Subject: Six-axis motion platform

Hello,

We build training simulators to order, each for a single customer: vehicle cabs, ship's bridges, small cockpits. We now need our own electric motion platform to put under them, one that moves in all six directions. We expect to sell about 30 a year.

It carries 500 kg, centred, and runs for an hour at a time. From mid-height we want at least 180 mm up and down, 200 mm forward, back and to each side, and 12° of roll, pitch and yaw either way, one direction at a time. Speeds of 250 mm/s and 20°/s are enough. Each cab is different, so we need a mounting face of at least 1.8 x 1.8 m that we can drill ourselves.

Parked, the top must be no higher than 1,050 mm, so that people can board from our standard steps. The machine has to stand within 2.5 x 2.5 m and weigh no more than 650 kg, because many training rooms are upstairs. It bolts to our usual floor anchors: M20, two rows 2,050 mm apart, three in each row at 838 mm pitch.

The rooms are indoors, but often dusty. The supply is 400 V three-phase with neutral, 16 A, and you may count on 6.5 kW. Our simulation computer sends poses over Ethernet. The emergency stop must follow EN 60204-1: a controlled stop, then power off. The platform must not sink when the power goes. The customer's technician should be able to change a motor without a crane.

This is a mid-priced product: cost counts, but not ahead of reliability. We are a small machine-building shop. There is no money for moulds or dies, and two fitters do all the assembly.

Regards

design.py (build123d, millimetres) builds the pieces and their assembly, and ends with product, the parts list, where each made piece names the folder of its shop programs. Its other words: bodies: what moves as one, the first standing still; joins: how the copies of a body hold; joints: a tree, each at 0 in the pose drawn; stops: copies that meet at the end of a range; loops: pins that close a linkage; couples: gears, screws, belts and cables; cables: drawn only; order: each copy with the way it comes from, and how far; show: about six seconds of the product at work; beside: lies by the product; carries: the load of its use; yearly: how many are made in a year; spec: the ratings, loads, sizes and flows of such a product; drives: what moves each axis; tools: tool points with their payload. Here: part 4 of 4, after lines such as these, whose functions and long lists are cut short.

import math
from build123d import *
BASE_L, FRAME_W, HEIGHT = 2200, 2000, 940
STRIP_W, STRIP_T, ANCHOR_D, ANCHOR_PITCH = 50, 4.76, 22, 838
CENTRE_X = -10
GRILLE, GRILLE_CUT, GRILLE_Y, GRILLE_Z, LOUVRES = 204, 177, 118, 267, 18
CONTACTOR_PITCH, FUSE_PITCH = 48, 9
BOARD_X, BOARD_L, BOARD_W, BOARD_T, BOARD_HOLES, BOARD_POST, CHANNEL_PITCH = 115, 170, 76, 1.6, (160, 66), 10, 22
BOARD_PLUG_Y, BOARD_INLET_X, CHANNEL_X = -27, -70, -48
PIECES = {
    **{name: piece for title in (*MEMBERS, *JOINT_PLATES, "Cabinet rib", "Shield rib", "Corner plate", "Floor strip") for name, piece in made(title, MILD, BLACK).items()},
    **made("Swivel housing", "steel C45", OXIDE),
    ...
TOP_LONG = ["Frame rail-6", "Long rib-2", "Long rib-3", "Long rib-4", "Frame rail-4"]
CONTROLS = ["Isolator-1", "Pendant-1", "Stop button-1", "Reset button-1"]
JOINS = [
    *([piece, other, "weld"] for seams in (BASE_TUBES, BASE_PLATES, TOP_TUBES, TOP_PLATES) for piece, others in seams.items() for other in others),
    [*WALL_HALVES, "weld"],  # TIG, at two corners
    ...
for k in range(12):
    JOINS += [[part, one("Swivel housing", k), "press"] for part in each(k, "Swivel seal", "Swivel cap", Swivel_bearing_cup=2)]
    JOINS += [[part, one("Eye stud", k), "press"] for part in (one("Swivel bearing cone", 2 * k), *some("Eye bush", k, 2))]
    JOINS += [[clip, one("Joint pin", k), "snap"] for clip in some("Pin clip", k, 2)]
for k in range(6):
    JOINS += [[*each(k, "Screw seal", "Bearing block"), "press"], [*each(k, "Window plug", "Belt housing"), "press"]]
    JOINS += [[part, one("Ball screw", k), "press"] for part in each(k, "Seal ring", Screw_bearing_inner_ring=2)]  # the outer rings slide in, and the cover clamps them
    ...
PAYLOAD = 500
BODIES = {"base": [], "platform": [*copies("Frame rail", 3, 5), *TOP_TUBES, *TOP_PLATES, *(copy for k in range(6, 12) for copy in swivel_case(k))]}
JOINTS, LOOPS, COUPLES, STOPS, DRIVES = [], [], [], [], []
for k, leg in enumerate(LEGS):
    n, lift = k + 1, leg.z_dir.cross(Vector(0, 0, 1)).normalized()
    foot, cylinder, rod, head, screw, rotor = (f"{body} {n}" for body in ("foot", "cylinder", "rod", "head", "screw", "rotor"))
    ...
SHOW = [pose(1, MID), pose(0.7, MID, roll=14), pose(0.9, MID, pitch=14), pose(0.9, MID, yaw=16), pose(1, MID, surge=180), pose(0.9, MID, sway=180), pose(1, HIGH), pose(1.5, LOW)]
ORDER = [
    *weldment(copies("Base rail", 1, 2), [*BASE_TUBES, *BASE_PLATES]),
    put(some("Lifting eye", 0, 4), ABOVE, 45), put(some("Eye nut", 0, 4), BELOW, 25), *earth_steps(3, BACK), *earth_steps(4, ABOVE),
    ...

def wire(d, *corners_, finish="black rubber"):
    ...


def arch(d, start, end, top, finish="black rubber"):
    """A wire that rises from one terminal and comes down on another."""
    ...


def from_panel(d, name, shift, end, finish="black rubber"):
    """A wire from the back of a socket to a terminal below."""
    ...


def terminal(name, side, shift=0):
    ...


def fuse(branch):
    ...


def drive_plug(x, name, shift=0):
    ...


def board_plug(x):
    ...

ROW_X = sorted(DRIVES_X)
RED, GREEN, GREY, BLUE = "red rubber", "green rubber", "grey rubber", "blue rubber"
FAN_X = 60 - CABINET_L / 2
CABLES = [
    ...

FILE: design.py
    *(wire(3, fuse(fan), (*fuse(fan)[:2], 300), (FAN_X + 25, y, 300), (FAN_X + 25, y, GRILLE_Z), (FAN_X, y, GRILLE_Z), finish=RED) for fan, y in (("front fan", -GRILLE_Y), ("rear fan", GRILLE_Y))),
    from_panel(6, "Remote socket", 0, terminal("Safety relay", 1, -5), RED),
    *(arch(4, terminal("Safety relay", -1, 6 * k - 17), terminal("Contactor", -1, k * CONTACTOR_PITCH + 15), 240 - 8 * k, RED) for k in range(2)),  # coil and mirror contact
    arch(3, terminal("Safety relay", -1, 9), terminal("Controller", 1, -32), 245, RED),
    arch(5, terminal("Safety relay", -1), drive_plug(ROW_X[3], "safety"), 350, RED),  # quick stop and both channels of safe torque off
    *(arch(7, drive_plug(a, "safety", 10), drive_plug(b, "safety", -10), 305, RED) for a, b in zip(ROW_X, ROW_X[1:])),
    from_panel(5, "Network socket", 0, terminal("Controller", 1), GREY),
    arch(5, terminal("Controller", -1, 32), drive_plug(ROW_X[-1], "bus", 10), 372, GREY),
    *(arch(5, drive_plug(a, "bus", 10), drive_plug(b, "bus", -10), 300, GREY) for a, b in zip(ROW_X, ROW_X[1:])),
    *(arch(5, drive_plug(x, "brake"), board_plug(CHANNEL_X + k * CHANNEL_PITCH), 362, GREY) for k, x in enumerate(ROW_X)),
]

product = {
    "name": "Six-axis electric motion platform",
    "yearly": 30,
    "pieces": PIECES,
    "bodies": BODIES,
    "joins": JOINS,
    "joints": JOINTS,
    "loops": LOOPS,
    "couples": COUPLES,
    "stops": STOPS,
    "drives": DRIVES,
    "tools": [{"on": "Long rib-3", "at": [CENTRE_X, 0, HEIGHT], "payload_kg": PAYLOAD}],
    "carries": [{"on": TOP_LONG[1:4], "newtons": round(PAYLOAD * 9.81)}],
    "beside": CONTROLS,
    "cables": CABLES,
    "order": ORDER,
    "show": SHOW,
    "spec": {"grams": 560000, "size": [BASE_L, FRAME_W + 2 * STRIP_W, HEIGHT], "volts": 400, "watts": 6500},
}
